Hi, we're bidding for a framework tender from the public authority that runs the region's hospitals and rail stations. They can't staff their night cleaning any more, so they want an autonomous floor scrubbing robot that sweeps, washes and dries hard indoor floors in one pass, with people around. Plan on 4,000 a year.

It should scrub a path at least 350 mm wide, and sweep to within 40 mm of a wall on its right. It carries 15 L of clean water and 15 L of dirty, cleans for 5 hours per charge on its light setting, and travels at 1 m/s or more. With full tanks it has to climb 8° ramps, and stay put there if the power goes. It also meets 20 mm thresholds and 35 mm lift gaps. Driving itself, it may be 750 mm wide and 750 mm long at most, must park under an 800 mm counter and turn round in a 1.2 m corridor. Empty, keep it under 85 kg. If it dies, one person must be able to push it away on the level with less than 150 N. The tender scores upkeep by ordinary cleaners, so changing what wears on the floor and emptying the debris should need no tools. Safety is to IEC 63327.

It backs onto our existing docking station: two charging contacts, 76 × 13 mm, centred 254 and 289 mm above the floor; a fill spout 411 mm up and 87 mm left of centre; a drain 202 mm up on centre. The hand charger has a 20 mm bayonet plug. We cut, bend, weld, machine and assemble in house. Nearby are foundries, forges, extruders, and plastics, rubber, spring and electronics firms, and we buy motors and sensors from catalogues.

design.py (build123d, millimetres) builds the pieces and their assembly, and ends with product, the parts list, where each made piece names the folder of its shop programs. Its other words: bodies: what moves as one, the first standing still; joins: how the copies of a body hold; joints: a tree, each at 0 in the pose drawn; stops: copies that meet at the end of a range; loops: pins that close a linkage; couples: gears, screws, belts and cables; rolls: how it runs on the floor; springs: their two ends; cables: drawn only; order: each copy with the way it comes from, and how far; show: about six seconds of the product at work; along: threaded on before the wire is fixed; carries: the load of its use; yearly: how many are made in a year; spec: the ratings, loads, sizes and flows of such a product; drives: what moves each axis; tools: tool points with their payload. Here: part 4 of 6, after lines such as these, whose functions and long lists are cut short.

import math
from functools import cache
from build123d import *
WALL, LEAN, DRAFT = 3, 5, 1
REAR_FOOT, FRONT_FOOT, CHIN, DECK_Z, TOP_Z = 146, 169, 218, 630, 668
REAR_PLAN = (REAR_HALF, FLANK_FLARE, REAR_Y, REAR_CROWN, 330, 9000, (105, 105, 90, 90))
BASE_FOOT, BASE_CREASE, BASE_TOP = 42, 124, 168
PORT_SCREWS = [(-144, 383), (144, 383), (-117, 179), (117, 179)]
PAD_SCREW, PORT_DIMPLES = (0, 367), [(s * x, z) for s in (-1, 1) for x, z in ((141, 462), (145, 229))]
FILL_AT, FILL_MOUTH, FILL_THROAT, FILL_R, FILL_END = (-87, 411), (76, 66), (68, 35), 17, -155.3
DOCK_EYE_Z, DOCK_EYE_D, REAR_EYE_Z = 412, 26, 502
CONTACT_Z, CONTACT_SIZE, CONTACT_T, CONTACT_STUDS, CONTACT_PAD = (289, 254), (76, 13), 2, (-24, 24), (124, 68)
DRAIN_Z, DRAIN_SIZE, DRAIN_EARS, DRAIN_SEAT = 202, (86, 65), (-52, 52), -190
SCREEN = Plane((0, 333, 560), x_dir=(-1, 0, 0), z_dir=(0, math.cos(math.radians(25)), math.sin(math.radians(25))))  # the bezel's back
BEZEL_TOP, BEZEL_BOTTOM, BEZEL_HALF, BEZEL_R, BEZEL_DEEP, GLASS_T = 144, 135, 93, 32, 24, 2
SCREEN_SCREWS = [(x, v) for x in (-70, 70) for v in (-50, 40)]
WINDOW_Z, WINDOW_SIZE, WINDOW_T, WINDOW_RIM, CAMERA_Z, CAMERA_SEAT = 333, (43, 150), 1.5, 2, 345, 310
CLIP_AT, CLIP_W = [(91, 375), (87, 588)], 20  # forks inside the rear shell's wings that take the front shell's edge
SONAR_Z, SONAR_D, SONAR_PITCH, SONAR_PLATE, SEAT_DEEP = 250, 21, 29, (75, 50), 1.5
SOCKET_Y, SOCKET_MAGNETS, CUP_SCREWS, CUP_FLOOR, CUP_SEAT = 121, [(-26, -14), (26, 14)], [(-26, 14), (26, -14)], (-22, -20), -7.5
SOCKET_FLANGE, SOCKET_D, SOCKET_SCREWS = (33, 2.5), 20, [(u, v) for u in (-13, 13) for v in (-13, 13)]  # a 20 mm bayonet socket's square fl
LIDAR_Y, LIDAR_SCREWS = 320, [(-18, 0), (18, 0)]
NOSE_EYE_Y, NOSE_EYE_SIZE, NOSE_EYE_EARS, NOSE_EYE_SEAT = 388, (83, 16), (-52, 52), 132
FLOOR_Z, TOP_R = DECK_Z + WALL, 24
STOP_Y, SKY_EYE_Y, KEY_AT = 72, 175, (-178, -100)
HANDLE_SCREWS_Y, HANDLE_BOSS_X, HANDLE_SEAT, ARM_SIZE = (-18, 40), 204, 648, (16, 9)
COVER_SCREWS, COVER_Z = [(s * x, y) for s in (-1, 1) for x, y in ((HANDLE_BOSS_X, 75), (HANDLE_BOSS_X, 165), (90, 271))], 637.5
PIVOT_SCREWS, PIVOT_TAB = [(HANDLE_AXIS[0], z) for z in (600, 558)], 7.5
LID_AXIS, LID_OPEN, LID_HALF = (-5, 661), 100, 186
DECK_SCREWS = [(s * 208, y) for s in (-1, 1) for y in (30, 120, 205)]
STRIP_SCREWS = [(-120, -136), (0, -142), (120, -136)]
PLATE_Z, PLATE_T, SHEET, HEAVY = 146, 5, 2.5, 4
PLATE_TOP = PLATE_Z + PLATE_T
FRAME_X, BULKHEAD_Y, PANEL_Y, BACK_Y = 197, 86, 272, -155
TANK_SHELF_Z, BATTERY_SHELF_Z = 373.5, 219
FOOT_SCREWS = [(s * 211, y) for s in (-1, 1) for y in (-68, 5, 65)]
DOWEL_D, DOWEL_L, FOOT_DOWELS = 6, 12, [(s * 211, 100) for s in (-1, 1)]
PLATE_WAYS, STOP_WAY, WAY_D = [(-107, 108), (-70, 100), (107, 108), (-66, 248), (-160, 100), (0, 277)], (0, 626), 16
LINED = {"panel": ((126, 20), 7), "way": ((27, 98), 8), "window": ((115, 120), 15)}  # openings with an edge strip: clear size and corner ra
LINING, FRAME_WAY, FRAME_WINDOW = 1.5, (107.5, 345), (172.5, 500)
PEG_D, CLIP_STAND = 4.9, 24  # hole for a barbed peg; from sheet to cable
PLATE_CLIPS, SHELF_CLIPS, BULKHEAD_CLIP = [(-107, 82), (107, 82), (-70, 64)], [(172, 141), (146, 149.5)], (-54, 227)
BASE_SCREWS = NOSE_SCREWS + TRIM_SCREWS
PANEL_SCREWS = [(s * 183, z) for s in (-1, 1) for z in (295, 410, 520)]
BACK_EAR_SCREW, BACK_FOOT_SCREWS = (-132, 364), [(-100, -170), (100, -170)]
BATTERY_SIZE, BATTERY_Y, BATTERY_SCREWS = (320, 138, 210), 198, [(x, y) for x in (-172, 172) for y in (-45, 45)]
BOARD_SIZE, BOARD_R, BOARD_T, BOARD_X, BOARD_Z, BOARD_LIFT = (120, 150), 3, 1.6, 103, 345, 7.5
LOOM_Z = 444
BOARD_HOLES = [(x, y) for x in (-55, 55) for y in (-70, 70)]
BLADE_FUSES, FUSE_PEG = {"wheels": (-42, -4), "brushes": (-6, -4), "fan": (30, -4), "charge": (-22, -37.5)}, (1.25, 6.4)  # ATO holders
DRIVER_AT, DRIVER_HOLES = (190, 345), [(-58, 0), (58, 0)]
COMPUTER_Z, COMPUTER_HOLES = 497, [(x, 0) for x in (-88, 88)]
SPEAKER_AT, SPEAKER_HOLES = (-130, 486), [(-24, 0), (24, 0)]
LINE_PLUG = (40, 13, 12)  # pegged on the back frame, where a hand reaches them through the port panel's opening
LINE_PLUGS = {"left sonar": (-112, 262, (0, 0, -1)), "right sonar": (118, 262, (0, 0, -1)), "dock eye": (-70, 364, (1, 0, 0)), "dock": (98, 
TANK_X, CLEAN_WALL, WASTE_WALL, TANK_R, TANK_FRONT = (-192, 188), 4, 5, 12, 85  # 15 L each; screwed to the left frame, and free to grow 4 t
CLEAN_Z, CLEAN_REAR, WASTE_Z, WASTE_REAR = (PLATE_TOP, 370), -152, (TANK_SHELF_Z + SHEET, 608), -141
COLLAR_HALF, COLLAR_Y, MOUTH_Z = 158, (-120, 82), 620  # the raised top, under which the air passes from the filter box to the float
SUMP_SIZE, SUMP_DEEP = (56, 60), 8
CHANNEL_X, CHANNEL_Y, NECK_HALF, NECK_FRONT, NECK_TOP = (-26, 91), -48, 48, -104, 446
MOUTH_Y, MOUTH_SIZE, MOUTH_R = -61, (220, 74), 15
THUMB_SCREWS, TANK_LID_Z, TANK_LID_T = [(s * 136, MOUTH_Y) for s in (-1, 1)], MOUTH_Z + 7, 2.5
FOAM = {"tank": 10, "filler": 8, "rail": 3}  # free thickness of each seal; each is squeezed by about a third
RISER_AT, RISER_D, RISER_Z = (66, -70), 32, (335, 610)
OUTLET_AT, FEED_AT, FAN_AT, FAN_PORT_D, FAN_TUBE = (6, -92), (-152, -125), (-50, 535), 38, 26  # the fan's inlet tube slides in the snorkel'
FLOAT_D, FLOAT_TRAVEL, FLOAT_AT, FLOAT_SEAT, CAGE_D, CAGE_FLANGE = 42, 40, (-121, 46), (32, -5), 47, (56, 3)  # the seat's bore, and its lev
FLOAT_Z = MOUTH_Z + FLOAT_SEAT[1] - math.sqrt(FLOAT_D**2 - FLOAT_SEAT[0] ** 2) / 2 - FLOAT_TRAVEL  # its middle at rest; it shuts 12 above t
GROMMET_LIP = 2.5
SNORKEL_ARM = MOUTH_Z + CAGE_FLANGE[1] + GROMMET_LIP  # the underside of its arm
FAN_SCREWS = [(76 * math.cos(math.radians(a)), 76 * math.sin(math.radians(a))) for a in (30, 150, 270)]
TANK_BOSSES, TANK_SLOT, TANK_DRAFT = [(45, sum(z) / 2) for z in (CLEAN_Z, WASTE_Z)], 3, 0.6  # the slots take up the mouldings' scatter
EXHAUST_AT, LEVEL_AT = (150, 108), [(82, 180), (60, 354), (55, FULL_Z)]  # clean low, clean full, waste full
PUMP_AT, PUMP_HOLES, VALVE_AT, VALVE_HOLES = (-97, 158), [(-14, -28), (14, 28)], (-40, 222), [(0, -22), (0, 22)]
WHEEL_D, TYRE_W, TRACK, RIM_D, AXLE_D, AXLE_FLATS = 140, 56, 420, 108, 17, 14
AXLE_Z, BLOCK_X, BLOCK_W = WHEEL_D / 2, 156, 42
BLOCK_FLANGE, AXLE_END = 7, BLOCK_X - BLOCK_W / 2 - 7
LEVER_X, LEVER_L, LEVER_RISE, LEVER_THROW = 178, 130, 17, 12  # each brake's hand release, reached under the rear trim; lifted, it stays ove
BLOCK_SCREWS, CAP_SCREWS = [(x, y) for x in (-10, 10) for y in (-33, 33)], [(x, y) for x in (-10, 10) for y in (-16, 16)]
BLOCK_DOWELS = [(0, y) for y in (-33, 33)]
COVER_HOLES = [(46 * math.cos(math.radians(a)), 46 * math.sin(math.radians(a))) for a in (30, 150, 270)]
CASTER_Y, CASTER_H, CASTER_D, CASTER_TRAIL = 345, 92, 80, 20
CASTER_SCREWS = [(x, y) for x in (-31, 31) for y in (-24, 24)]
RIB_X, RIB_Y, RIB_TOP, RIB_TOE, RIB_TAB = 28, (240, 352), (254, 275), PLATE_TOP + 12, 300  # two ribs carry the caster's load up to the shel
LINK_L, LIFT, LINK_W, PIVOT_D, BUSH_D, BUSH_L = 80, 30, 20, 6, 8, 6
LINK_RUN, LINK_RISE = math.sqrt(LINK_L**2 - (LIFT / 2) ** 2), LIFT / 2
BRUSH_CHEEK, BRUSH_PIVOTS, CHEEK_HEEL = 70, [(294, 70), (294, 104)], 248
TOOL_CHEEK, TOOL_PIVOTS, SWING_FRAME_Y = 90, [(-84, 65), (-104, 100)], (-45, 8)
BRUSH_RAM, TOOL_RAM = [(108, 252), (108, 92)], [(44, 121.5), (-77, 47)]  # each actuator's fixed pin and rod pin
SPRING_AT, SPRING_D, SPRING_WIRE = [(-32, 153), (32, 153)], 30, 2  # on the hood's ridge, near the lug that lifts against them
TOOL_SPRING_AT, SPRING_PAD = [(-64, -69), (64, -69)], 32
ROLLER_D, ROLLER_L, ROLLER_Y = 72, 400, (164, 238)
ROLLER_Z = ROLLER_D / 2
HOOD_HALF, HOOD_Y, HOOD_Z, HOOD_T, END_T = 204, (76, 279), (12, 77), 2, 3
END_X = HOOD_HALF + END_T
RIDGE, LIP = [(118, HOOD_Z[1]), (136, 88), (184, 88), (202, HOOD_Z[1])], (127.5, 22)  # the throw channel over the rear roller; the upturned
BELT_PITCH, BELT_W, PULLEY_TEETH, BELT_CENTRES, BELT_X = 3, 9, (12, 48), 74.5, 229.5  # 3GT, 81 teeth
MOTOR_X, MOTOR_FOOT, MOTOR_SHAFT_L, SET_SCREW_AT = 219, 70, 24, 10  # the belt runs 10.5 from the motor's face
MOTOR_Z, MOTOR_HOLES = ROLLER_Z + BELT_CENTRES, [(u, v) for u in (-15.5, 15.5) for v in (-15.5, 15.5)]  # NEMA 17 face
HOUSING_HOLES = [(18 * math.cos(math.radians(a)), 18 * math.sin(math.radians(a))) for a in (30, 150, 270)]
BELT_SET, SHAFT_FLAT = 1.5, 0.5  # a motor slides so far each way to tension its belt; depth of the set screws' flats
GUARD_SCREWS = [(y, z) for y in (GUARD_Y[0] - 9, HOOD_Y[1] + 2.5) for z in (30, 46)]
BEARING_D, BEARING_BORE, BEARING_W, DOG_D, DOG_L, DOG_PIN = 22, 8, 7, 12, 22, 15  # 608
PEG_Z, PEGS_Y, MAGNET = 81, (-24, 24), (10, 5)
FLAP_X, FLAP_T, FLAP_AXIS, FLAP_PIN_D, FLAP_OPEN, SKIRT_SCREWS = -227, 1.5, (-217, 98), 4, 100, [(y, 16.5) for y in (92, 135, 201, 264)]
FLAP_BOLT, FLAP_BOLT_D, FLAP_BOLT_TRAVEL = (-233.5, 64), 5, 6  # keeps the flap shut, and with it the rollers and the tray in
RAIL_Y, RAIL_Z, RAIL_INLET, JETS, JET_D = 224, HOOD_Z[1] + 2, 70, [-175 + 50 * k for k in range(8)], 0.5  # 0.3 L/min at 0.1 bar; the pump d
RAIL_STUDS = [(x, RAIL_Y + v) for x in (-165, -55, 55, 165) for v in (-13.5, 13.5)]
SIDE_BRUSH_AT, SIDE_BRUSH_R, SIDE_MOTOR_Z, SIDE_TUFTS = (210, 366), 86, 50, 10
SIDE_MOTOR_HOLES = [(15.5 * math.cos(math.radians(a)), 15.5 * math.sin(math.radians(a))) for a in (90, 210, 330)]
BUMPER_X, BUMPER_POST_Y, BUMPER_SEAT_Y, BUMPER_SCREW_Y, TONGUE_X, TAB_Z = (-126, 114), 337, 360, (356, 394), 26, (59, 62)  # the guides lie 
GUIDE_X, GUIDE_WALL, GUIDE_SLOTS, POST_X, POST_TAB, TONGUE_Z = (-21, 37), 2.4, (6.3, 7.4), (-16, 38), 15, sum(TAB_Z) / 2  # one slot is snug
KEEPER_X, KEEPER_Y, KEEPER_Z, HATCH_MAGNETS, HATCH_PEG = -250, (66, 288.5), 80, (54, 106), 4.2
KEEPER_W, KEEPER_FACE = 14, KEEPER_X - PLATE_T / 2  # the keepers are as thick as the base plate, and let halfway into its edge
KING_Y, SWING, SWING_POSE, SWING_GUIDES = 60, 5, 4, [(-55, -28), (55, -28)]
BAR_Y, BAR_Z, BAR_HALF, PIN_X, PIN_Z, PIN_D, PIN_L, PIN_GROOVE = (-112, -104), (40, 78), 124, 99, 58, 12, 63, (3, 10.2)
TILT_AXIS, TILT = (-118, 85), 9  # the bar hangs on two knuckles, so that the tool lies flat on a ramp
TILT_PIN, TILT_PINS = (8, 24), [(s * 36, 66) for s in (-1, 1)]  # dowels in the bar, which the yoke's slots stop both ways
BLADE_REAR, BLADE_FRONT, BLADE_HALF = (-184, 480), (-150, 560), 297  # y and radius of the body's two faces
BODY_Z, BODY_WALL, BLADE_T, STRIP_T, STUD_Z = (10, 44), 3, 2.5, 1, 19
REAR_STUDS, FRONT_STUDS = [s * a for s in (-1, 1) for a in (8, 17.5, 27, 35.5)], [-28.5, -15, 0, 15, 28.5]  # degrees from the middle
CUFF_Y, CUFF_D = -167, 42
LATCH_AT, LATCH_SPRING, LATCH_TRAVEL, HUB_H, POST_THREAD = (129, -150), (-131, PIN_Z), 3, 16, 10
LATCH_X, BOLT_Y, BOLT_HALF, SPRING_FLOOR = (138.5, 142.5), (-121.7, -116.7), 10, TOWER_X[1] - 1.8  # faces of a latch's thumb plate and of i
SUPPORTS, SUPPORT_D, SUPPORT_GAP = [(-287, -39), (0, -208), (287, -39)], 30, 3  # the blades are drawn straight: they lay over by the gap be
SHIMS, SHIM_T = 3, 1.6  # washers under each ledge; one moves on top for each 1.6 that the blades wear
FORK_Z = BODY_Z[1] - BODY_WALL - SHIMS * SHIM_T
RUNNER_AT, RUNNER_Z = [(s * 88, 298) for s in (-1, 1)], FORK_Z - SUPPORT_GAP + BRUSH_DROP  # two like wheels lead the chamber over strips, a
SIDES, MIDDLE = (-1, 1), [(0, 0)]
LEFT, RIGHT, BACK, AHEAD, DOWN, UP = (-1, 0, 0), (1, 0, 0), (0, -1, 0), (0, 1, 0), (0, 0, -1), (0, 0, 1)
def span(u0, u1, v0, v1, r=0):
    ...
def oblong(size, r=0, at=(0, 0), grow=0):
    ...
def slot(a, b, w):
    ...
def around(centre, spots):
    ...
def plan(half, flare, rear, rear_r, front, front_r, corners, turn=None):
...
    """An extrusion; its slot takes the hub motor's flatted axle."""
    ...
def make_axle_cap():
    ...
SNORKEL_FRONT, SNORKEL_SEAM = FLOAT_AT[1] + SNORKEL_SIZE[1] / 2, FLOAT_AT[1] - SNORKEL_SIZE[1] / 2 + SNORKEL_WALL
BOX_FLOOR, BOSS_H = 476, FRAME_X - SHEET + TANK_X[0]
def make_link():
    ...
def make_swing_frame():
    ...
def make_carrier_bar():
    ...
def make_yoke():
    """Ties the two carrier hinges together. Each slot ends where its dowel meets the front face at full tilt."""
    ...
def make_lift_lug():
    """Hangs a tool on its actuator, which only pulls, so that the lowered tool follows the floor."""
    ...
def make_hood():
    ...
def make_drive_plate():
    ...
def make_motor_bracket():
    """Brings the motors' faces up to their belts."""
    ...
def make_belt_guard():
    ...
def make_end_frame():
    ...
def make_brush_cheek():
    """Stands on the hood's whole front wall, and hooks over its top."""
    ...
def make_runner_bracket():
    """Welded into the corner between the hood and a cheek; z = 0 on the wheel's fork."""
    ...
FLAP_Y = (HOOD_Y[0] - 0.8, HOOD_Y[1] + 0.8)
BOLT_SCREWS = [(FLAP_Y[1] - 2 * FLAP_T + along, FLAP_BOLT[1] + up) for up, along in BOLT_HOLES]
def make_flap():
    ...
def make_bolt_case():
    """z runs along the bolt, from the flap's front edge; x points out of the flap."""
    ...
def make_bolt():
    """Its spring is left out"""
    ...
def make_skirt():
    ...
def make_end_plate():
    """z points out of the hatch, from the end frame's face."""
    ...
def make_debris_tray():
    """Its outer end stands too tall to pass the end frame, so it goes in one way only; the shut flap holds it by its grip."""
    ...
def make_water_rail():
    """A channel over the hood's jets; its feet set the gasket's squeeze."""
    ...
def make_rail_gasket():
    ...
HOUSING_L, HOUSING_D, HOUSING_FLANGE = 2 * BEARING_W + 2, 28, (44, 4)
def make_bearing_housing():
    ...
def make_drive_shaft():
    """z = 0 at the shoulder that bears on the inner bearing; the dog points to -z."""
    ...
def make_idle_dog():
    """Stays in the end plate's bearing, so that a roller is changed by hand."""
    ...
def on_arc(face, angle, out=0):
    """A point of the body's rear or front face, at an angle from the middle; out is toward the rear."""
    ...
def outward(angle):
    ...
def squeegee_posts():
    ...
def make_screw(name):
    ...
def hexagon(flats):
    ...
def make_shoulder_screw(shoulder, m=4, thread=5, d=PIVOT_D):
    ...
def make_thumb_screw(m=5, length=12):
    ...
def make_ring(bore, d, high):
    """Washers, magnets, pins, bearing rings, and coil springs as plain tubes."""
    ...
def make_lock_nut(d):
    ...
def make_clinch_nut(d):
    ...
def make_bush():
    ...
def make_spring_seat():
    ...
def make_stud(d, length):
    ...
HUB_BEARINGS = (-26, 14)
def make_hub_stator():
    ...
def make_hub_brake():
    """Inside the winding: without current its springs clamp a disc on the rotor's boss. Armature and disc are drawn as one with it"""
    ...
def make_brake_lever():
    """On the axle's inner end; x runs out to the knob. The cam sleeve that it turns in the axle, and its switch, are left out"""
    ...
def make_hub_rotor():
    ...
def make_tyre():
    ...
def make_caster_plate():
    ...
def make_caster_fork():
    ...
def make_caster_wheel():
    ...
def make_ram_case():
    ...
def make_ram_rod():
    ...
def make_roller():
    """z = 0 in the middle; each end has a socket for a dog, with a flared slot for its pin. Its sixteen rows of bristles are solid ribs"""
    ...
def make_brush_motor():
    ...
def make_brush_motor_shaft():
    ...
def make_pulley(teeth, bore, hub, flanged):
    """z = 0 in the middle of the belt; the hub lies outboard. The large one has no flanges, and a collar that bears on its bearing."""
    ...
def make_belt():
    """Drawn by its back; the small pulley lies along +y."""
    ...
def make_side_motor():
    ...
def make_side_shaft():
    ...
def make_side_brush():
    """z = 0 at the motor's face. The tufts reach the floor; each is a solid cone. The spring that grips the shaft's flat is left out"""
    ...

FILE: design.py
def make_impeller():
    with BuildPart() as wheel:
        turned([(0, 26), (58, 26), (58, 28), (5, 28), (5, 69.8), (0, 69.8)])
        with BuildSketch(Plane.XY.offset(26)):
            with PolarLocations(38, 9):
                Rectangle(40, 1.5, rotation=35)
        extrude(amount=-16)
    return wheel.part


def make_box_unit(size, ears, d, ear_t=2, r=4):
    """A cased unit that stands on z = 0 and is screwed down through its ears."""
    with BuildPart() as unit:
        pad("z", oblong(size[:2], r), 0, size[2])
        for x, y in ears:
            pad("z", slot((x, y), (x * 0.7, y * 0.7) if abs(x) < size[0] / 2 else (x * 0.7, y), 2.4 * d), 0, ear_t)
        holes("z", ears, d, -1, ear_t + 1)
    return unit.part


BATTERY_POSTS = [(120, 30), (95, 30)]

def make_battery():
    with BuildPart() as pack:
        add(make_box_unit(BATTERY_SIZE, BATTERY_SCREWS, 5.5, 5, 8))
        bosses("z", BATTERY_POSTS, 14, BATTERY_SIZE[2], BATTERY_SIZE[2] + 8)
    return pack.part


DRIVER_SOCKETS = [(30, 35, 8), (30, -35, 8), (-50, 25, 13), (-50, -27, 13)]
COMPUTER_SOCKETS = [*((u, 38, 17) for u in (-60, 0, 30)), *((80, v, 17) for v in (-24, -12, 6, 18)), (-80, -20, 17)]


def make_finned_unit(size, ears, d, sockets):
    with BuildPart() as unit:
        add(make_box_unit(size, ears, d))
        with BuildSketch(Plane.XY.offset(size[2])):
            with GridLocations(8, 0, int(size[0] / 8) - 1, 1):
                Rectangle(4, size[1] + 2)
        extrude(amount=-6, mode=Mode.SUBTRACT)
        with Locations(*sockets):
            Box(9, 9, 10, mode=Mode.SUBTRACT)
    return unit.part


def make_pump():
    with BuildPart() as pump:
        add(make_box_unit((44, 42, 46), PUMP_HOLES, 4.5, 3))
        bosses("x", [(0, 24)], 36, 20, 78)
        bosses("x", [(0, 27)], 7, -20, -36)
        bosses("y", [(0, 27)], 7, 20, 36)
        holes("x", [(0, 27)], 4, 1, -37)
        holes("y", [(0, 27)], 4, -1, 37)
    return pump.part


def make_water_valve():
    with BuildPart() as valve:
        add(make_box_unit((26, 28, 22), VALVE_HOLES, 4.5, 3))
        pad("z", oblong((22, 24), 3), 22, 50)
        bosses("x", [(0, 12)], 7, -28, 28)
        holes("x", [(0, 12)], 4, -29, 29)
    return valve.part


def make_strainer():
    """Welded into the clean tank's floor; z points out of the tank, to the cap that the cartridge comes out by."""
    with BuildPart() as strainer:
        turned([(4, -CLEAN_WALL), (6, -CLEAN_WALL), (6, 0), (13, 0), (13, 21), (14.5, 21), (14.5, 27, 1), (0, 27), (0, 22), (4, 22)])
        bosses("x", [(0, 15)], 7, 10, 26)
        holes("x", [(0, 15)], 4, 0, 27)
    return strainer.part


def make_float_cage():
    """Put in from above and spun on; z = 0 on the tank's top. The mesh in its windows is left out"""
    r, floor, (bore, level), (d, t), spigot = FLOAT_D / 2 + 0.4, FLOAT_Z - FLOAT_D / 2 - MOUTH_Z, FLOAT_SEAT, CAGE_FLANGE, RISER_D / 2
    outside = [(0, floor - 2), (r + 1, floor - 2), (r + 1.6, floor), (r + 1.6, -WASTE_WALL - 1), (CAGE_D / 2, -WASTE_WALL), (CAGE_D / 2, 0), (d / 2, 0), (d / 2, t), (spigot, t), (spigot, t + 12), (spigot - 1, t + 14)]
    with BuildPart() as cage:
        turned([*outside, (spigot - 2, t + 14), (spigot - 2, 0), (bore / 2, level), (r, level), (r, floor), (0, floor)])
        for heading in (30, 90, 150):
            pocket(Plane.XZ.rotated((0, 0, heading)), span(-8, 8, floor + 2, level - 2, 3), -30, 30)
    return cage.part


def make_float_ball():
    with BuildPart() as ball:
        Sphere(FLOAT_D / 2)
    return ball.part


def make_tank_boss():
    with BuildPart() as boss:
        turned([(0, -10), (6, -10), (6, 0), (12, 0), (12, BOSS_H), (2.5, BOSS_H), (2.5, -7), (0, -7)])
    return boss.part


def make_drain_spigot():
    with BuildPart() as spigot:
        turned([(7, -WASTE_WALL), (10, -WASTE_WALL), (10, 0), (17, 0), (17, 4), (10.5, 4), (10.5, 18), (7, 18)])
    return spigot.part


def make_drain_valve():
    with BuildPart() as valve:
        turned([(10.5, 6), (15, 6), (15, 58), (8.5, 58), (8.5, 78), (6, 78), (6, 18), (10.5, 18)])
        pad("y", oblong((44, 48), 6, (0, 36)), 12, 48)  # gear motor
    return valve.part


def make_grommet(d, wall):
    r = d / 2
    with BuildPart() as grommet:
        turned([(r - 0.4, -GROMMET_LIP), (r + 6, -GROMMET_LIP), (r + 6, 0), (r + 3.4, 0), (r + 3.4, wall), (r + 4.5, wall), (r + 2, wall + 4), (r - 0.4, wall + 4)])
    return grommet.part


def make_cable_grommet(t=PLATE_T):
    r = WAY_D / 2
    with BuildPart() as grommet:
        turned([(5.5, -2), (r + 2, -2, 1), (r + 2, 0), (r + 0.2, 0), (r + 0.2, t), (r + 1.5, t), (r, t + 2.5), (5.5, t + 2.5)])
    return grommet.part


def make_edge_strip(name):
    size, r = LINED[name]
    with BuildPart() as strip:
        pad("z", oblong(size, r, grow=LINING + 0.2), 0, SHEET)
        for z in (-1, SHEET):
            pad("z", oblong(size, r, grow=LINING + 2), z, z + 1)
        pocket("z", oblong(size, r), -2, SHEET + 2)
    return strip.part


def make_cable_clip():
    """z = 0 on the sheet; the cable runs along y."""
    with BuildPart() as clip:
        turned([(0, -SHEET), (PEG_D / 2 + 0.03, -SHEET), (PEG_D / 2 + 0.03, 0), (4.5, 0), (4.5, 1.5), (2, 1.5), (2, CLIP_STAND - 4), (0, CLIP_STAND - 4)])
        bosses("y", [(0, CLIP_STAND)], 10, -2.5, 2.5)
        holes("y", [(0, CLIP_STAND)], 7.6, -3, 3)
    return clip.part


def make_line_plug():
    """Plug and socket, mated along x; z = 0 on the sheet."""
    long, wide, high = LINE_PLUG
    with BuildPart() as pair:
        pad("x", span(-wide / 2, wide / 2, 0, high, 2), -long / 2, long / 2)
        pad("z", oblong((12, 5), 1, (4, 0)), high, high + 2)  # catch
        bosses("z", MIDDLE, PEG_D + 0.06, 0, -SHEET)
    return pair.part


def make_headed(d, head, high, deep):
    """A round sensor or lens: a flange on z = 0 and a barrel that goes deep into its hole."""
    with BuildPart() as unit:
        turned([(0, -deep), (d * 0.25, -deep), (d * 0.3, 1 - deep), (d * 0.38, 1 - deep), (d * 0.38, -deep), (d / 2, -deep), (d / 2, 0), (head / 2, 0), (head / 2, high), (0, high)])
    return unit.part


def make_sonar():
    with BuildPart() as pair:
        heads = [(s * SONAR_PITCH / 2, 0) for s in SIDES]
        bosses("z", heads, SONAR_D, -SEAT_DEEP, -8)
        holes("z", heads, SONAR_D - 8, 0, -SEAT_DEEP - 0.7)
        pad("z", oblong((SONAR_PITCH + 25, 26), 6), -8, -14)
    return pair.part


def make_lidar():
    with BuildPart() as lidar:
        turned([(0, 0), (26, 0), (26, -4), (24, -4), (23.5, -20), (21.5, -20), (21, -33, 4), (0, -33)])
        holes("z", LIDAR_SCREWS, 3, 1, -7)
    return lidar.part


def make_nose_camera():
    with BuildPart() as camera:
        pad("z", oblong(NOSE_EYE_SIZE, 8, (0, NOSE_EYE_Y)), NOSE_EYE_SEAT - 3, BASE_TOP)
        pocket(nose_plane(), oblong((200, 100)), -1.4, 40)
        holes(nose_plane(), [(x, -1) for x in (-26, -6, 26)], 9, -2, 0)  # lenses
        pad("z", oblong((90, 24), 4, (0, NOSE_EYE_Y - 6)), NOSE_EYE_SEAT - 22, NOSE_EYE_SEAT - 2)
        pad("z", oblong((2 * NOSE_EYE_EARS[1] + 9, 10), 4, (0, NOSE_EYE_Y - 6)), NOSE_EYE_SEAT - 2.5, NOSE_EYE_SEAT)
        holes("z", [(x, NOSE_EYE_Y - 6) for x in NOSE_EYE_EARS], 3.2, 120, 140)
    return camera.part


def make_rear_camera():
    y = rear_y(0, REAR_EYE_Z)
    with BuildPart() as camera:
        pad("y", rear_eye(), y + 1, y + 6)
        holes("y", [(0, REAR_EYE_Z)], 11, y, y + 1.6)  # lens
        pad("y", oblong((40, 36), 4, (0, REAR_EYE_Z + 2)), y + 5.5, y + 16)
    return camera.part


def make_display():
    with BuildPart() as display:
        pad("z", bezel_outline(-11.9), BEZEL_DEEP - GLASS_T, BEZEL_DEEP)
        pad("z", oblong((228, 143), 14), BEZEL_DEEP - 10, BEZEL_DEEP - GLASS_T)
    return display.part


def make_stop_body():
    with BuildPart() as body:
        turned([(0, -30), (7.5, -30), (7.5, -10), (8, -10), (8, 0), (20, 0), (20, 1), (13, 1), (13, 10), (0, 10)])
    return body.part


def make_stop_head():
    with BuildPart() as head:
        turned([(0, 10), (9, 10), (9, 14), (16, 14), (16, 27, 4), (0, 27)])
    return head.part


def make_key_switch():
    with BuildPart() as switch:
        turned([(0, -22), (8, -22), (8, 0), (10, 0), (10, 6), (8.5, 6), (8.5, 4), (0, 4)])
    return switch.part


def make_charge_socket():
    """z = 0 on the cup's floor."""
    (side, t), r, high = SOCKET_FLANGE, SOCKET_D / 2, 15
    with BuildPart() as socket:
        turned([(0, -14), (r, -14), (r, 0), (r + 1.5, 0), (r + 1.5, high), (r + 0.5, high), (r + 0.5, high - 5), (0, high - 5)])
        pad("z", oblong((side, side), 3.5), 0, t)
        holes("z", SOCKET_SCREWS, 3.2, -1, t + 1)
        for s in SIDES:  # bayonet pins
            bosses("x", [(0, high - 4)], 2, s * (r + 1), s * (r + 3))
        with Locations((0, 0, high - 5)), PolarLocations(5, 3, 60):
            Hole(1.5, 8)
    return socket.part


def make_light_barrier():
    with BuildPart() as fork:
        pad("z", oblong((10, 31), 4), 0, 2)
        pad("z", oblong((10, 15), 1), 0, 15)
        pocket("z", oblong((7, 5)), -1, 12.5)
        holes("z", [(0, s * 12) for s in SIDES], 3.4, -1, 3)
    return fork.part


def make_led_tape():
    with BuildPart() as tape:
        add(prism("z", (Face(rim(plan(*REAR_PLAN), 49.5, 0)) - Face(rim(plan(*REAR_PLAN), 53.5, 0))).faces()[0], DECK_Z - 4.5, DECK_Z - 2.5) & prism("z", span(-110, 110, -200, 0), 600, 640))
    return tape.part


def make_board():
    with BuildPart() as board:
        pad("z", oblong(BOARD_SIZE, BOARD_R), 0, BOARD_T)
        holes("z", BOARD_HOLES, 3.2, -1, 3)
    return board.part


def make_power_board():
    with BuildPart() as board:
        add(make_board())
        holes("z", around(FUSE_PEG, BLADE_FUSES.values()), 2.4, -1, 3)
    return board.part


def make_control_board():
    return make_board()


def make_set_screw(length):
    with BuildPart() as screw:
        turned([(0, -length), (1.1, -length), (1.5, 0.4 - length), (1.5, 0), (0, 0)])
        pocket("z", hexagon(1.5), -1.5, 1)
    return screw.part


def make_speaker():
    with BuildPart() as speaker:
        pad("z", oblong((56, 42), 8), 0, 2)
        turned([(0, 1), (19, 1), (19, 14), (17, 14), (6, 9), (0, 10)])
        holes("z", SPEAKER_HOLES, 3.4, -1, 3)
    return speaker.part


# Coil springs: wire, outside diameter, active coils, free length, fitted length
SPRINGS = {"chamber": (SPRING_WIRE, SPRING_D, 6, 83, PLATE_Z - RIDGE[1][1] - 4),  # with the chamber's weight, 147 N on the floor
           "squeegee": (1.8, SPRING_D - 0.6, 9, 120, PLATE_Z - 1 - BAR_Z[0] - 2 * HEAVY - 4),  # with the squeegee's weight, about 55 N on the blades; it still presses at the full drop
           "bumper": (0.8, 9, 6, 26, BUMPER_SEAT_Y - BUMPER_POST_Y - HEAVY), "latch": (0.6, 7, 11, 31, LATCH_X[0] - SPRING_FLOOR)}


def coil(name):
    wire, d, _, _, fitted = SPRINGS[name]
    return make_ring(d - 2 * wire, d, fitted)


def make_chamber_spring():
    return coil("chamber")


def make_squeegee_spring():
    return coil("squeegee")


def make_bumper_spring():
    return coil("bumper")


def make_latch_spring():
    return coil("latch")


# Where each copy stands

HERE = [Location()]
SWUNG = Pos(0, KING_Y) * Rot(0, 0, SWING_POSE) * Pos(0, -KING_Y)


def across(side):
    return (side, 0, 0)


def on_z(spots, z, way=UP):
    return [facing((x, y, z), way, RIGHT) for x, y in spots]


def on_y(spots, y, way):
    return [facing((x, y, z), way, LEFT if way == AHEAD else RIGHT) for x, z in spots]


def on_x(spots, x, side):
    return [facing((side * x, y, z), across(side), AHEAD) for y, z in spots]


def flanks(spots, x):
    return [p for s in SIDES for p in on_x(spots, x, s)]


def behind(places, deep):
    """On the far side of what is that deep under each place, facing away."""
    return [p * facing((0, 0, -deep), DOWN, RIGHT) for p in places]


def within(places, spots, z, way=UP):
    return [p * q for p in places for q in on_z(spots, z, way)]


def shifted(places, z):
    return [p * Pos(0, 0, z) for p in places]


def swung(places):
    return [SWUNG * p for p in places]


def ram(pins):
    (y0, z0), (y1, z1) = pins
    return [facing((0, y, z), (0, y1 - y0, z1 - z0), RIGHT) for y, z in pins]


LIFTS = [(HERE[0], BRUSH_CHEEK, BRUSH_PIVOTS), (SWUNG, TOOL_CHEEK, TOOL_PIVOTS)]
LINKS = [base * facing((s * (x + 1), y, z), across(s), (0, LINK_RUN, LINK_RISE)) for base, x, pivots in LIFTS for s in SIDES for y, z in pivots]
RAMS = [ram(BRUSH_RAM), swung(ram(TOOL_RAM))]
HUBS = flanks([(0, AXLE_Z)], TRACK / 2)
DRIVES = [facing((END_X, y, ROLLER_Z), RIGHT, (0, s, 0)) for s, y in zip(SIDES, ROLLER_Y)]
MOTORS = [facing((MOTOR_X, y, MOTOR_Z), RIGHT, (0, s, 0)) for s, y in zip(SIDES, ROLLER_Y)]
HOUSINGS = on_x([(y, ROLLER_Z) for y in ROLLER_Y], END_X, 1)
END_PLATES = [facing((-END_X, y, ROLLER_Z), LEFT, BACK) for y in ROLLER_Y]
SIDE_MOTOR = on_z([SIDE_BRUSH_AT], SIDE_MOTOR_Z)
CASTER = on_z([(0, CASTER_Y)], CASTER_H)
FORKS, RUNNERS = swung(on_z(SUPPORTS, FORK_Z)), on_z(RUNNER_AT, RUNNER_Z)
SPRING_PADS = swung(on_z(TOOL_SPRING_AT, BAR_Z[0] + HEAVY))
BOARDS = on_y([(BOARD_X, BOARD_Z), (-BOARD_X, BOARD_Z)], PANEL_Y + SHEET + BOARD_LIFT, AHEAD)
DRIVERS = flanks([DRIVER_AT], FRAME_X)
COMPUTER = on_y([(0, COMPUTER_Z)], PANEL_Y, BACK)
SPEAKER = on_y([SPEAKER_AT], PANEL_Y + SHEET, AHEAD)
FRONT_CAMERA, CAMERA_EARS = on_y([(0, CAMERA_Z)], CAMERA_SEAT, AHEAD), [(0, -50), (0, 50)]
FAN = on_y([FAN_AT], BULKHEAD_Y + SHEET, AHEAD)
OUTLET = on_z([OUTLET_AT], WASTE_Z[0] - SUMP_DEEP, DOWN)
CONTACTS = [facing((0, contact_y(z), z), BACK, RIGHT) for z in CONTACT_Z]
BARRIERS = on_y([(x + TONGUE_X, TONGUE_Z) for x in BUMPER_X], BUMPER_POST_Y, BACK)
STUDS = [(x, 0) for x in CONTACT_STUDS]
SHELL_PLACES = [plane.location for plane in SHELL_SEATS]
BLADE_BOLTS = [facing(on_arc(face, a, s * (BLADE_T + STRIP_T)), outward(a) * s) for face, studs, s in ((BLADE_REAR, REAR_STUDS, 1), (BLADE_FRONT, FRONT_STUDS, -1)) for a in studs]
NECK_LEAN = 1 / (NECK_TOP - CLEAN_Z[1] + 25)
UNIT_EARS = [*within(COMPUTER, COMPUTER_HOLES, 0), *within(SPEAKER, SPEAKER_HOLES, 0), *within(FRONT_CAMERA, CAMERA_EARS, 0)]

PLACES = {
    "Dowel": [*(p for s in SIDES for p in on_z(around((s * BLOCK_X, 0), BLOCK_DOWELS), PLATE_TOP, DOWN)), *on_z(FOOT_DOWELS, PLATE_Z)],
    "Nose cheek": [Pos(s * (BRUSH_CHEEK - HEAVY / 2), 0) for s in SIDES],
    "Nose rib": [Pos(s * RIB_X, 0) for s in SIDES],
    "Bumper post": [Pos(x, 0) for x in BUMPER_X],
    "Hatch keeper": [Pos(0, y) for y in KEEPER_Y],
    "Ram lug": [Pos(0, *BRUSH_RAM[0]), SWUNG * facing((0, *TOOL_RAM[0]), BACK, LEFT)],
    "Lift lug": [Pos(0, *BRUSH_RAM[1]), SWUNG * facing((0, *TOOL_RAM[1]), AHEAD, RIGHT)],
    "Screen bezel": [SCREEN.location], "Display": [SCREEN.location],
    "Screen screw": within([SCREEN.location], SCREEN_SCREWS, -WALL, DOWN),
    "Lower shell bracket": SHELL_PLACES[:2], "Upper shell bracket": SHELL_PLACES[2:4], "Foot shell bracket": SHELL_PLACES[4:],
    "Shell screw": SHELL_PLACES, "Shell nut": behind(SHELL_PLACES, WALL + SHEET),
    "Shell clip": [on_flank(s, *at, rear=True).location * Pos(0, 0, -WALL) * Rot(0, 0, 90 - 90 * s) for at in CLIP_AT for s in SIDES],
    "Line plug": [facing((x, BACK_Y - SHEET, z), BACK, way) for x, z, way in LINE_PLUGS.values()],
    "Cable grommet": on_z(PLATE_WAYS, PLATE_Z),
    "Sheet grommet": [*on_z(PLATE_WAYS[-1:], BATTERY_SHELF_Z), *on_y([STOP_WAY], BULKHEAD_Y + SHEET, BACK)],
    "Panel strip": on_y([(s * BOARD_X, LOOM_Z) for s in SIDES], PANEL_Y, AHEAD), "Way strip": flanks([FRAME_WAY], FRAME_X - SHEET), "Window strip": flanks([FRAME_WINDOW], FRAME_X - SHEET),
    "Cable clip": [*on_z(PLATE_CLIPS, PLATE_Z, DOWN), *(facing((*at, BATTERY_SHELF_Z), DOWN, AHEAD) for at in SHELF_CLIPS), facing((BULKHEAD_CLIP[0], BULKHEAD_Y + SHEET, BULKHEAD_CLIP[1]), AHEAD, UP)],
    "Frame nut": [*on_y(PANEL_SCREWS, PANEL_Y - SHEET, BACK), *on_z(DECK_SCREWS, DECK_Z - SHEET, DOWN), *behind(flanks([BACK_EAR_SCREW, *around(DRIVER_AT, DRIVER_HOLES)], FRAME_X), SHEET)],
    "Pivot nut": behind(flanks(PIVOT_SCREWS, FRAME_X), SHEET), "Port nut": on_y([*PORT_SCREWS, PAD_SCREW], BACK_Y, AHEAD),
    "Foot screw": on_z(FOOT_SCREWS, PLATE_TOP + SHEET),
    "Panel screw": on_y(PANEL_SCREWS, PANEL_Y + SHEET, AHEAD),
    "Back ear screw": flanks([BACK_EAR_SCREW], FRAME_X + SHEET),
    "Back foot screw": on_z(BACK_FOOT_SCREWS, PLATE_TOP + SHEET),
    # wheels
    "Axle block": [Pos(s * BLOCK_X, 0) for s in SIDES],
    "Block screw": [p for s in SIDES for p in on_z(around((s * BLOCK_X, 0), BLOCK_SCREWS), PLATE_Z - BLOCK_FLANGE, DOWN)],
    "Axle cap": [Pos(s * BLOCK_X, 0, AXLE_Z - AXLE_FLATS / 2) for s in SIDES],
    "Cap screw": [p for s in SIDES for p in on_z(around((s * BLOCK_X, 0), CAP_SCREWS), AXLE_Z - AXLE_FLATS / 2 - HEAVY, DOWN)],
    "Hub stator": HUBS, "Hub brake": HUBS, "Hub rotor": HUBS, "Tyre": HUBS,
    "Brake lever": [facing((s * AXLE_END, 0, AXLE_Z), across(s), Vector(BACK).rotate(Axis.X, -LEVER_RISE)) for s in SIDES],
    "Hub inner ring": [p * Pos(0, 0, z) for p in HUBS for z in HUB_BEARINGS], "Hub outer ring": [p * Pos(0, 0, z) for p in HUBS for z in HUB_BEARINGS],
    "Wheel cover": shifted(HUBS, TYRE_W / 2 + 1),
    "Wheel cover screw": within(HUBS, COVER_HOLES, TYRE_W / 2 + 3),
    "Caster plate": CASTER, "Caster fork": CASTER,
    "Caster wheel": flanks([(CASTER_Y - CASTER_TRAIL, CASTER_D / 2)], 0),
    "Caster screw": within(CASTER, CASTER_SCREWS, -2.5, DOWN), "Caster nut": within(CASTER, CASTER_SCREWS, PLATE_T),
    # lifts
    "Link": LINKS,
    "Bush": [*within(LINKS, [(0, 0), (LINK_L, 0)], 0, DOWN), *on_z([(0, KING_Y)], PLATE_Z - 1 - HEAVY, DOWN)],
    "Link screw": within(LINKS, [(0, 0), (LINK_L, 0)], -1),
    "Ram case": [r[0] for r in RAMS], "Ram rod": [r[1] for r in RAMS],
    "Ram pin": [p * facing((2.2, 0, 0), LEFT) for r in RAMS for p in r],
    "Spring seat": [*on_z(SPRING_AT, RIDGE[1][1]), *on_z(SPRING_AT, PLATE_Z, DOWN), *SPRING_PADS, *swung(on_z(TOOL_SPRING_AT, PLATE_Z - 1 - HEAVY, DOWN))],
    "Spring pad": SPRING_PADS, "Squeegee spring": shifted(SPRING_PADS, 2),
    "Chamber spring": on_z(SPRING_AT, RIDGE[1][1] + 2),
    # brush chamber
    "Brush cheek": [Pos(s * (BRUSH_CHEEK - HEAVY / 2), 0) for s in SIDES],
    "Bearing housing": HOUSINGS, "Drive shaft": DRIVES, "Idle dog": END_PLATES,
    "Housing screw": within(HOUSINGS, HOUSING_HOLES, HOUSING_FLANGE[1]),
    "Dog pin": [p * facing((-10, 0, -DOG_PIN), RIGHT) for p in (*DRIVES, *END_PLATES)],
    "Inner ring": [*(q for p in DRIVES for q in (p, p * Pos(0, 0, BEARING_W))), *END_PLATES], "Outer ring": [*(q for p in DRIVES for q in (p, p * Pos(0, 0, BEARING_W))), *END_PLATES],
    "Roller pulley": shifted(DRIVES, BELT_X - END_X), "Motor pulley": shifted(MOTORS, BELT_X - MOTOR_X),
    "Roller set screw": [p * facing((BEARING_BORE / 2 - SHAFT_FLAT + 6, 0, BELT_X - END_X + SET_SCREW_AT), RIGHT) for p in DRIVES],
    "Motor set screw": [p * facing((2.5 - SHAFT_FLAT + 4, 0, BELT_X - MOTOR_X + SET_SCREW_AT), RIGHT) for p in MOTORS],
    "Belt": on_x([(y, ROLLER_Z) for y in ROLLER_Y], BELT_X, 1),
    "Brush motor": MOTORS, "Brush motor shaft": MOTORS,
    "Motor screw": within(MOTORS, MOTOR_HOLES, END_T), "Guard screw": on_x(GUARD_SCREWS, END_X + FLAP_T, 1),
    "Roller": [facing((0, y, ROLLER_Z), LEFT, AHEAD) for y in ROLLER_Y],
    "End plate": END_PLATES,
    "Plate magnet": within(END_PLATES, [(0, PEG_Z - ROLLER_Z)], 0),
    "Flap pin": [facing((FLAP_AXIS[0], HOOD_Y[0] - 1, FLAP_AXIS[1]), AHEAD), facing((FLAP_AXIS[0], HOOD_Y[1] + 1, FLAP_AXIS[1]), BACK)],
    **{name: on_y([FLAP_BOLT], FLAP_Y[1] - 2 * FLAP_T, AHEAD) for name in ("Bolt case", "Flap bolt")},
    "Bolt screw": on_x(BOLT_SCREWS, FLAP_T + 1.5 - FLAP_X, -1), "Bolt nut": on_x(BOLT_SCREWS, FLAP_X, 1),
    "Skirt screw": on_x(SKIRT_SCREWS, FLAP_T + 2 - FLAP_X, -1), "Skirt nut": on_x(SKIRT_SCREWS, FLAP_X, 1),
    "Rail gasket": on_z([(0, RAIL_Y)], HOOD_Z[1]), "Rail stud": on_z(RAIL_STUDS, HOOD_Z[1] - HOOD_T), "Rail nut": on_z(RAIL_STUDS, RAIL_Z + 2.5),
    "Side motor": SIDE_MOTOR, "Side motor shaft": SIDE_MOTOR, "Side brush": SIDE_MOTOR,
    "Side motor screw": within(SIDE_MOTOR, SIDE_MOTOR_HOLES, -3, DOWN),
    # squeegee
    **{name: [SWUNG] for name in ("Swing frame", "Yoke", "Carrier bar", "Squeegee body", "Rear blade", "Rear strip", "Front blade", "Front strip")},
    "Latch": swung([Pos(0, 0, PIN_Z) * Rot(0, turn, 0) for turn in (180, 0)]),
    "Swing screw": on_z([(0, KING_Y), *SWING_GUIDES], PLATE_Z, DOWN),
    "Swing washer": [*on_z(SWING_GUIDES, PLATE_Z - 1), *on_z(SWING_GUIDES, PLATE_Z - 2 - HEAVY)],
    "Carrier hinge": swung([Pos(s * (TOOL_CHEEK - 4), 0) for s in SIDES]),
    **{name: swung([facing((s * (TOOL_CHEEK - 4), *TILT_AXIS), RIGHT, AHEAD) for s in SIDES]) for name in ("Knuckle", "Knuckle eye")},
    "Tilt pin": swung(on_y(TILT_PINS, BAR_Y[0], AHEAD)),
    "Tool pin": swung([facing((s * PIN_X, BAR_Y[0], PIN_Z), BACK, across(-s)) for s in SIDES]),
    "Rear stud": swung(BLADE_BOLTS[:len(REAR_STUDS)]), "Front stud": swung(BLADE_BOLTS[len(REAR_STUDS):]),
    "Blade insert": swung(shifted(BLADE_BOLTS, -STRIP_T - BLADE_T - 0.24)),
    "Post screw": swung(on_z(squeegee_posts(), BODY_Z[1])),
    "Corner roller": swung(on_z(squeegee_posts()[1::2], BODY_Z[1] + 0.1)),
    "Latch spring": swung(flanks([LATCH_SPRING], SPRING_FLOOR)),
    "Runner bracket": RUNNERS,
    "Support fork": FORKS + RUNNERS, "Support shim": [p for k in range(SHIMS) for p in shifted(FORKS, k * SHIM_T)], "Support nut": shifted(FORKS, BODY_Z[1] - FORK_Z) + shifted(RUNNERS, HEAVY),
    "Support wheel": [p * facing((0, 0, SUPPORT_D / 2 + SUPPORT_GAP - FORK_Z), RIGHT) for p in FORKS + RUNNERS],
    "Cuff": [*swung(on_z([(0, CUFF_Y)], BODY_Z[1])), *on_z([RISER_AT], RISER_Z[0] + 26, DOWN)],
    # water and air
    "Strainer": [facing((*FEED_AT, CLEAN_Z[0]), DOWN, AHEAD)],
    "Filler gasket": [facing((FILL_AT[0], CLEAN_REAR + 1.5 + (FILL_AT[1] - CLEAN_Z[1] + 25) * NECK_LEAN, FILL_AT[1]), (0, -1, NECK_LEAN), RIGHT)],
    "Tank boss": [*(p for s, x in zip(SIDES, TANK_X) for p in on_x(TANK_BOSSES, s * x, s)), *on_z(THUMB_SCREWS, MOUTH_Z)],
    "Tank screw": on_x(TANK_BOSSES, FRAME_X, -1), "Tank pin": on_x(TANK_BOSSES, TANK_X[1] + BOSS_H, 1), "Thumb screw": on_z(THUMB_SCREWS, TANK_LID_Z + 2.5),
    "Pump": on_z([PUMP_AT], PLATE_TOP), "Water valve": on_z([VALVE_AT], PLATE_TOP),
    "Pump screw": on_z([*around(PUMP_AT, PUMP_HOLES), *around(VALVE_AT, VALVE_HOLES)], PLATE_TOP + 3),
    "Drain spigot": OUTLET, "Drain valve": OUTLET,
    "Grommet": on_z([RISER_AT], WASTE_Z[0]), "Riser": on_z([RISER_AT], RISER_Z[0]),
    "Float cage": on_z([FLOAT_AT], MOUTH_Z), "Float grommet": on_z([FLOAT_AT], SNORKEL_ARM), "Float ball": on_z([FLOAT_AT], FLOAT_Z),
    "Tank gasket": on_z([(0, MOUTH_Y)], TANK_LID_Z - FOAM["tank"]),
    "Fan case": FAN, "Impeller": FAN, "Fan grommet": on_y([FAN_AT], SNORKEL_FRONT, BACK), "Fan stud": within(FAN, FAN_SCREWS, -SHEET), "Fan nut": within(FAN, FAN_SCREWS, 5.5),
    "Level sensor": on_y(LEVEL_AT, BULKHEAD_Y + SHEET, AHEAD),
    # electrics
    "Battery": on_z([(0, BATTERY_Y)], BATTERY_SHELF_Z + SHEET),

    "Battery stud": on_z(around((0, BATTERY_Y), BATTERY_SCREWS), BATTERY_SHELF_Z), "Battery nut": on_z(around((0, BATTERY_Y), BATTERY_SCREWS), BATTERY_SHELF_Z + SHEET + 5),
    "Power board": BOARDS[:1], "Control board": BOARDS[1:],
    "Standoff": within(BOARDS, BOARD_HOLES, -BOARD_LIFT - SHEET), "Board screw": within(BOARDS, BOARD_HOLES, BOARD_T),
    "Motor driver": DRIVERS, "Driver screw": within(DRIVERS, DRIVER_HOLES, 2),
    "Computer": COMPUTER, "Speaker": SPEAKER, "Front camera": FRONT_CAMERA,
    "Unit screw": shifted(UNIT_EARS, 2), "Unit nut": behind(UNIT_EARS, SHEET),
    "Lidar": on_z([(0, LIDAR_Y)], BATTERY_SHELF_Z), "Lidar screw": on_z(around((0, LIDAR_Y), LIDAR_SCREWS), BATTERY_SHELF_Z + SHEET),
    "Nose camera screw": on_z([(x, NOSE_EYE_Y - 6) for x in NOSE_EYE_EARS], NOSE_EYE_SEAT - 2.5, DOWN),
    "Sky camera": on_z([(0, SKY_EYE_Y)], TOP_Z - WALL, DOWN),
    "Dock sensor": on_y([(0, DOCK_EYE_Z)], rear_y(0, DOCK_EYE_Z) + 1.6, AHEAD),
    "Sonar": [p.location for p in (*REAR_SONARS, *SIDE_SONARS, *FRONT_SONARS)],
    "Green sonar mount": [p.location for p in REAR_SONARS], "Grey sonar mount": [p.location for p in (*SIDE_SONARS, *FRONT_SONARS)],
    "Stop body": on_z([(0, STOP_Y)], TOP_Z), "Stop head": on_z([(0, STOP_Y)], TOP_Z), "Key switch": on_z([KEY_AT], FLOOR_Z),
    "Panel nut": [*on_z([(0, STOP_Y)], TOP_Z - WALL, DOWN), *on_z([KEY_AT], DECK_Z, DOWN)],
    **{name: [SOCKET.location] for name in ("Socket plate", "Socket cup", "Socket cover")}, "Cup screw": within([SOCKET.location], CUP_SCREWS, CUP_SEAT),
    "Charge socket": shifted([SOCKET.location], CUP_FLOOR[1]), "Socket screw": within([SOCKET.location], SOCKET_SCREWS, CUP_FLOOR[1] + SOCKET_FLANGE[1]),
    "Socket magnet": [*within([SOCKET.location], SOCKET_MAGNETS, -SEAT_DEEP - 3), *within([SOCKET.location], SOCKET_MAGNETS, -SEAT_DEEP - 6)],
    "Contact plate": CONTACTS, "Contact stud": within(CONTACTS, STUDS, CONTACT_T, DOWN), "Contact nut": within(CONTACTS, STUDS, -WALL, DOWN),
    "Ring terminal": within(CONTACTS, STUDS[1:], -WALL - 3.2, DOWN), "Terminal nut": within(CONTACTS, STUDS[1:], -WALL - 4, DOWN),
    "Light barrier": BARRIERS, "Barrier screw": within(BARRIERS, [(0, -12), (0, 12)], 2),
    # shells
    "Base screw": on_z(BASE_SCREWS, PLATE_Z, DOWN),
    "Bumper screw": on_z([(x, y) for x in BUMPER_X for y in BUMPER_SCREW_Y], TAB_Z[1] + 0.1, DOWN),
    "Bumper spring": on_y([(x + TONGUE_X, TONGUE_Z) for x in BUMPER_X], BUMPER_POST_Y + HEAVY, AHEAD),
    "Hatch magnet": on_x([(y, z) for y in KEEPER_Y for z in HATCH_MAGNETS], -KEEPER_FACE, -1),
    "Front window": [WINDOW.location], "Window rim": [WINDOW.location],
    **{name: [facing((x, port_seat((x, z)), z), BACK) for x, z in spots] for name, spots in (("Upper port screw", PORT_SCREWS[:2]), ("Lower port screw", PORT_SCREWS[2:]), ("Pad screw", [PAD_SCREW]))},
    "Drain cap screw": on_y([(x, DRAIN_Z) for x in DRAIN_EARS], DRAIN_SEAT - 2.5, BACK),
    "Deck screw": on_z(DECK_SCREWS, FLOOR_Z), "Strip screw": on_z(STRIP_SCREWS, DECK_Z - 2.5, DOWN),
    "Lid pin": flanks([LID_AXIS], LID_HALF + 0.4),
    "Pivot screw": flanks(PIVOT_SCREWS, FRAME_X + PIVOT_TAB),
    "Handle screw": on_z([(s * HANDLE_BOSS_X, y) for s in SIDES for y in HANDLE_SCREWS_Y], HANDLE_SEAT - ARM_SIZE[1], DOWN),
    "Handle cover screw": on_z(COVER_SCREWS, COVER_Z, DOWN),
}


def placed(name, piece):
    return [place * piece for place in PLACES.get(name, HERE)]


if __name__ == "__main__":
    assembly = Compound(children=[
        *placed("Base plate", make_base_plate()),  # Base plate
        *placed("Dowel", make_ring(0, DOWEL_D, DOWEL_L)),  # Dowel
        *placed("Nose cheek", make_nose_cheek()),  # Nose cheek
        *placed("Nose rib", make_nose_rib()),  # Nose rib
        *placed("Caster seat", make_caster_seat()),  # Caster seat
        *placed("Bumper post", make_bumper_post()),  # Bumper post
        *placed("Hatch keeper", make_hatch_keeper()),  # Hatch keeper
        *placed("Side brush bracket", make_side_brush_bracket()),  # Side brush bracket
        *placed("Left frame", make_left_frame()),  # Left frame
        *placed("Right frame", make_right_frame()),  # Right frame
        *placed("Bulkhead", make_bulkhead()),  # Bulkhead
        *placed("Tank shelf", make_tank_shelf()),  # Tank shelf
        *placed("Battery shelf", make_battery_shelf()),  # Battery shelf
        *placed("Shelf beam", make_shelf_beam()),  # Shelf beam
        *placed("Socket plate", make_socket_plate()),  # Socket plate
        *placed("Ram lug", make_ram_lug()),  # Ram lug
        *placed("Board panel", make_board_panel()),  # Board panel
        *placed("Lower shell bracket", make_lower_shell_bracket()),  # Lower shell bracket
        *placed("Upper shell bracket", make_upper_shell_bracket()),  # Upper shell bracket
        *placed("Foot shell bracket", make_foot_shell_bracket()),  # Foot shell bracket
        *placed("Camera bracket", make_camera_bracket()),  # Camera bracket
        *placed("Back frame", make_back_frame()),  # Back frame
        *placed("Cable grommet", make_cable_grommet()),  # Cable grommet
        *placed("Sheet grommet", make_cable_grommet(SHEET)),  # Sheet grommet
        *placed("Panel strip", make_edge_strip("panel")),  # Panel strip
        *placed("Way strip", make_edge_strip("way")),  # Way strip
        *placed("Window strip", make_edge_strip("window")),  # Window strip
        *placed("Cable clip", make_cable_clip()),  # Cable clip
        *placed("Line plug", make_line_plug()),  # Line plug
        *placed("Frame nut", make_clinch_nut(4)),  # Frame nut
        *placed("Pivot nut", make_clinch_nut(5)),  # Pivot nut
        *placed("Port nut", make_clinch_nut(4)),  # Port nut
        *placed("Shell nut", make_clinch_nut(4)),  # Shell nut
        *placed("Foot screw", make_screw("ISO7380 M5x8")),  # Foot screw
        *placed("Panel screw", make_screw("ISO7380 M4x8")),  # Panel screw
        *placed("Back ear screw", make_screw("ISO7380 M4x8")),  # Back ear screw
        *placed("Back foot screw", make_screw("ISO7380 M5x8")),  # Back foot screw
        *placed("Axle block", make_axle_block()),  # Axle block
        *placed("Block screw", make_screw("ISO4762 M5x12")),  # Block screw
        *placed("Axle cap", make_axle_cap()),  # Axle cap
        *placed("Cap screw", make_screw("ISO4762 M6x16")),  # Cap screw
        *placed("Hub stator", make_hub_stator()),  # Hub stator
        *placed("Hub brake", make_hub_brake()),  # Hub brake
        *placed("Brake lever", make_brake_lever()),  # Brake lever
        *placed("Hub inner ring", make_ring(AXLE_D, 22.8, 10)),  # Hub inner ring
        *placed("Hub outer ring", make_ring(23, 35, 10)),  # Hub outer ring
        *placed("Hub rotor", make_hub_rotor()),  # Hub rotor
        *placed("Tyre", make_tyre()),  # Tyre
        *placed("Wheel cover", make_wheel_cover()),  # Wheel cover
        *placed("Wheel cover screw", make_screw("ISO7045 M3x8")),  # Wheel cover screw
        *placed("Caster plate", make_caster_plate()),  # Caster plate
        *placed("Caster fork", make_caster_fork()),  # Caster fork
        *placed("Caster wheel", make_caster_wheel()),  # Caster wheel
        *placed("Caster screw", make_screw("ISO7380 M5x10")),  # Caster screw
        *placed("Caster nut", make_clinch_nut(5)),  # Caster nut
        *placed("Link", make_link()),  # Link
        *placed("Bush", make_bush()),  # Bush
        *placed("Link screw", make_shoulder_screw(BUSH_L + 0.2)),  # Link screw
        *placed("Ram case", make_ram_case()),  # Ram case
        *placed("Ram rod", make_ram_rod()),  # Ram rod
        *placed("Ram pin", make_shoulder_screw(10.2, 5)),  # Ram pin
        *placed("Lift lug", make_lift_lug()),  # Lift lug
        *placed("Spring seat", make_spring_seat()),  # Spring seat
        *placed("Chamber spring", make_chamber_spring()),  # Chamber spring
        *placed("Hood", make_hood()),  # Hood
        *placed("Drive plate", make_drive_plate()),  # Drive plate
        *placed("Motor bracket", make_motor_bracket()),  # Motor bracket
        *placed("Belt guard", make_belt_guard()),  # Belt guard
        *placed("Guard screw", make_screw("ISO7045 M3x5")),  # Guard screw
        *placed("End frame", make_end_frame()),  # End frame
        *placed("Brush cheek", make_brush_cheek()),  # Brush cheek
        *placed("Runner bracket", make_runner_bracket()),  # Runner bracket
        *placed("Bearing housing", make_bearing_housing()),  # Bearing housing
        *placed("Housing screw", make_screw("ISO4762 M3x8")),  # Housing screw
        *placed("Inner ring", make_ring(BEARING_BORE, 12.5, BEARING_W)),  # Inner ring
        *placed("Outer ring", make_ring(12.7, BEARING_D, BEARING_W)),  # Outer ring
        *placed("Drive shaft", make_drive_shaft()),  # Drive shaft
        *placed("Idle dog", make_idle_dog()),  # Idle dog
        *placed("Dog pin", make_ring(0, 3, 20)),  # Dog pin
        *placed("Roller pulley", make_pulley(PULLEY_TEETH[1], BEARING_BORE, 20, False)),  # Roller pulley
        *placed("Motor pulley", make_pulley(PULLEY_TEETH[0], 5, 14, True)),  # Motor pulley
        *placed("Roller set screw", make_set_screw(6)),  # Roller set screw
        *placed("Motor set screw", make_set_screw(4)),  # Motor set screw
        *placed("Belt", make_belt()),  # Belt
        *placed("Brush motor", make_brush_motor()),  # Brush motor
        *placed("Brush motor shaft", make_brush_motor_shaft()),  # Brush motor shaft
        *placed("Motor screw", make_screw("ISO4762 M3x8")),  # Motor screw
        *placed("Roller", make_roller()),  # Roller
        *placed("End plate", make_end_plate()),  # End plate
        *placed("Plate magnet", make_ring(0, *MAGNET)),  # Plate magnet
        *placed("Debris tray", make_debris_tray()),  # Debris tray
        *placed("Flap", make_flap()),  # Flap
        *placed("Bolt case", make_bolt_case()),  # Bolt case
        *placed("Flap bolt", make_bolt()),  # Flap bolt
        *placed("Bolt screw", make_screw("ISO7045 M3x5")),  # Bolt screw
        *placed("Bolt nut", make_clinch_nut(3)),  # Bolt nut
        *placed("Flap pin", make_shoulder_screw(2, 3, 3, FLAP_PIN_D)),  # Flap pin
        *placed("Skirt", make_skirt()),  # Skirt
        *placed("Skirt screw", make_thumb_screw(3, 8)),  # Skirt screw
        *placed("Skirt nut", make_clinch_nut(3)),  # Skirt nut
        *placed("Water rail", make_water_rail()),  # Water rail
        *placed("Rail gasket", make_rail_gasket()),  # Rail gasket
        *placed("Rail stud", make_stud(3, 12)),  # Rail stud
        *placed("Rail nut", make_lock_nut(3)),  # Rail nut
        *placed("Side motor", make_side_motor()),  # Side motor
        *placed("Side motor shaft", make_side_shaft()),  # Side motor shaft
        *placed("Side motor screw", make_screw("ISO7045 M3x8")),  # Side motor screw
        *placed("Side brush", make_side_brush()),  # Side brush
        *placed("Swing frame", make_swing_frame()),  # Swing frame
        *placed("Swing screw", make_shoulder_screw(BUSH_L + 0.2, 4, 4)),  # Swing screw
        *placed("Swing washer", make_ring(6.2, 14, 1)),  # Swing washer
        *placed("Carrier bar", make_carrier_bar()),  # Carrier bar
        *placed("Tilt pin", make_ring(0, *TILT_PIN)),  # Tilt pin
        *placed("Yoke", make_yoke()),  # Yoke
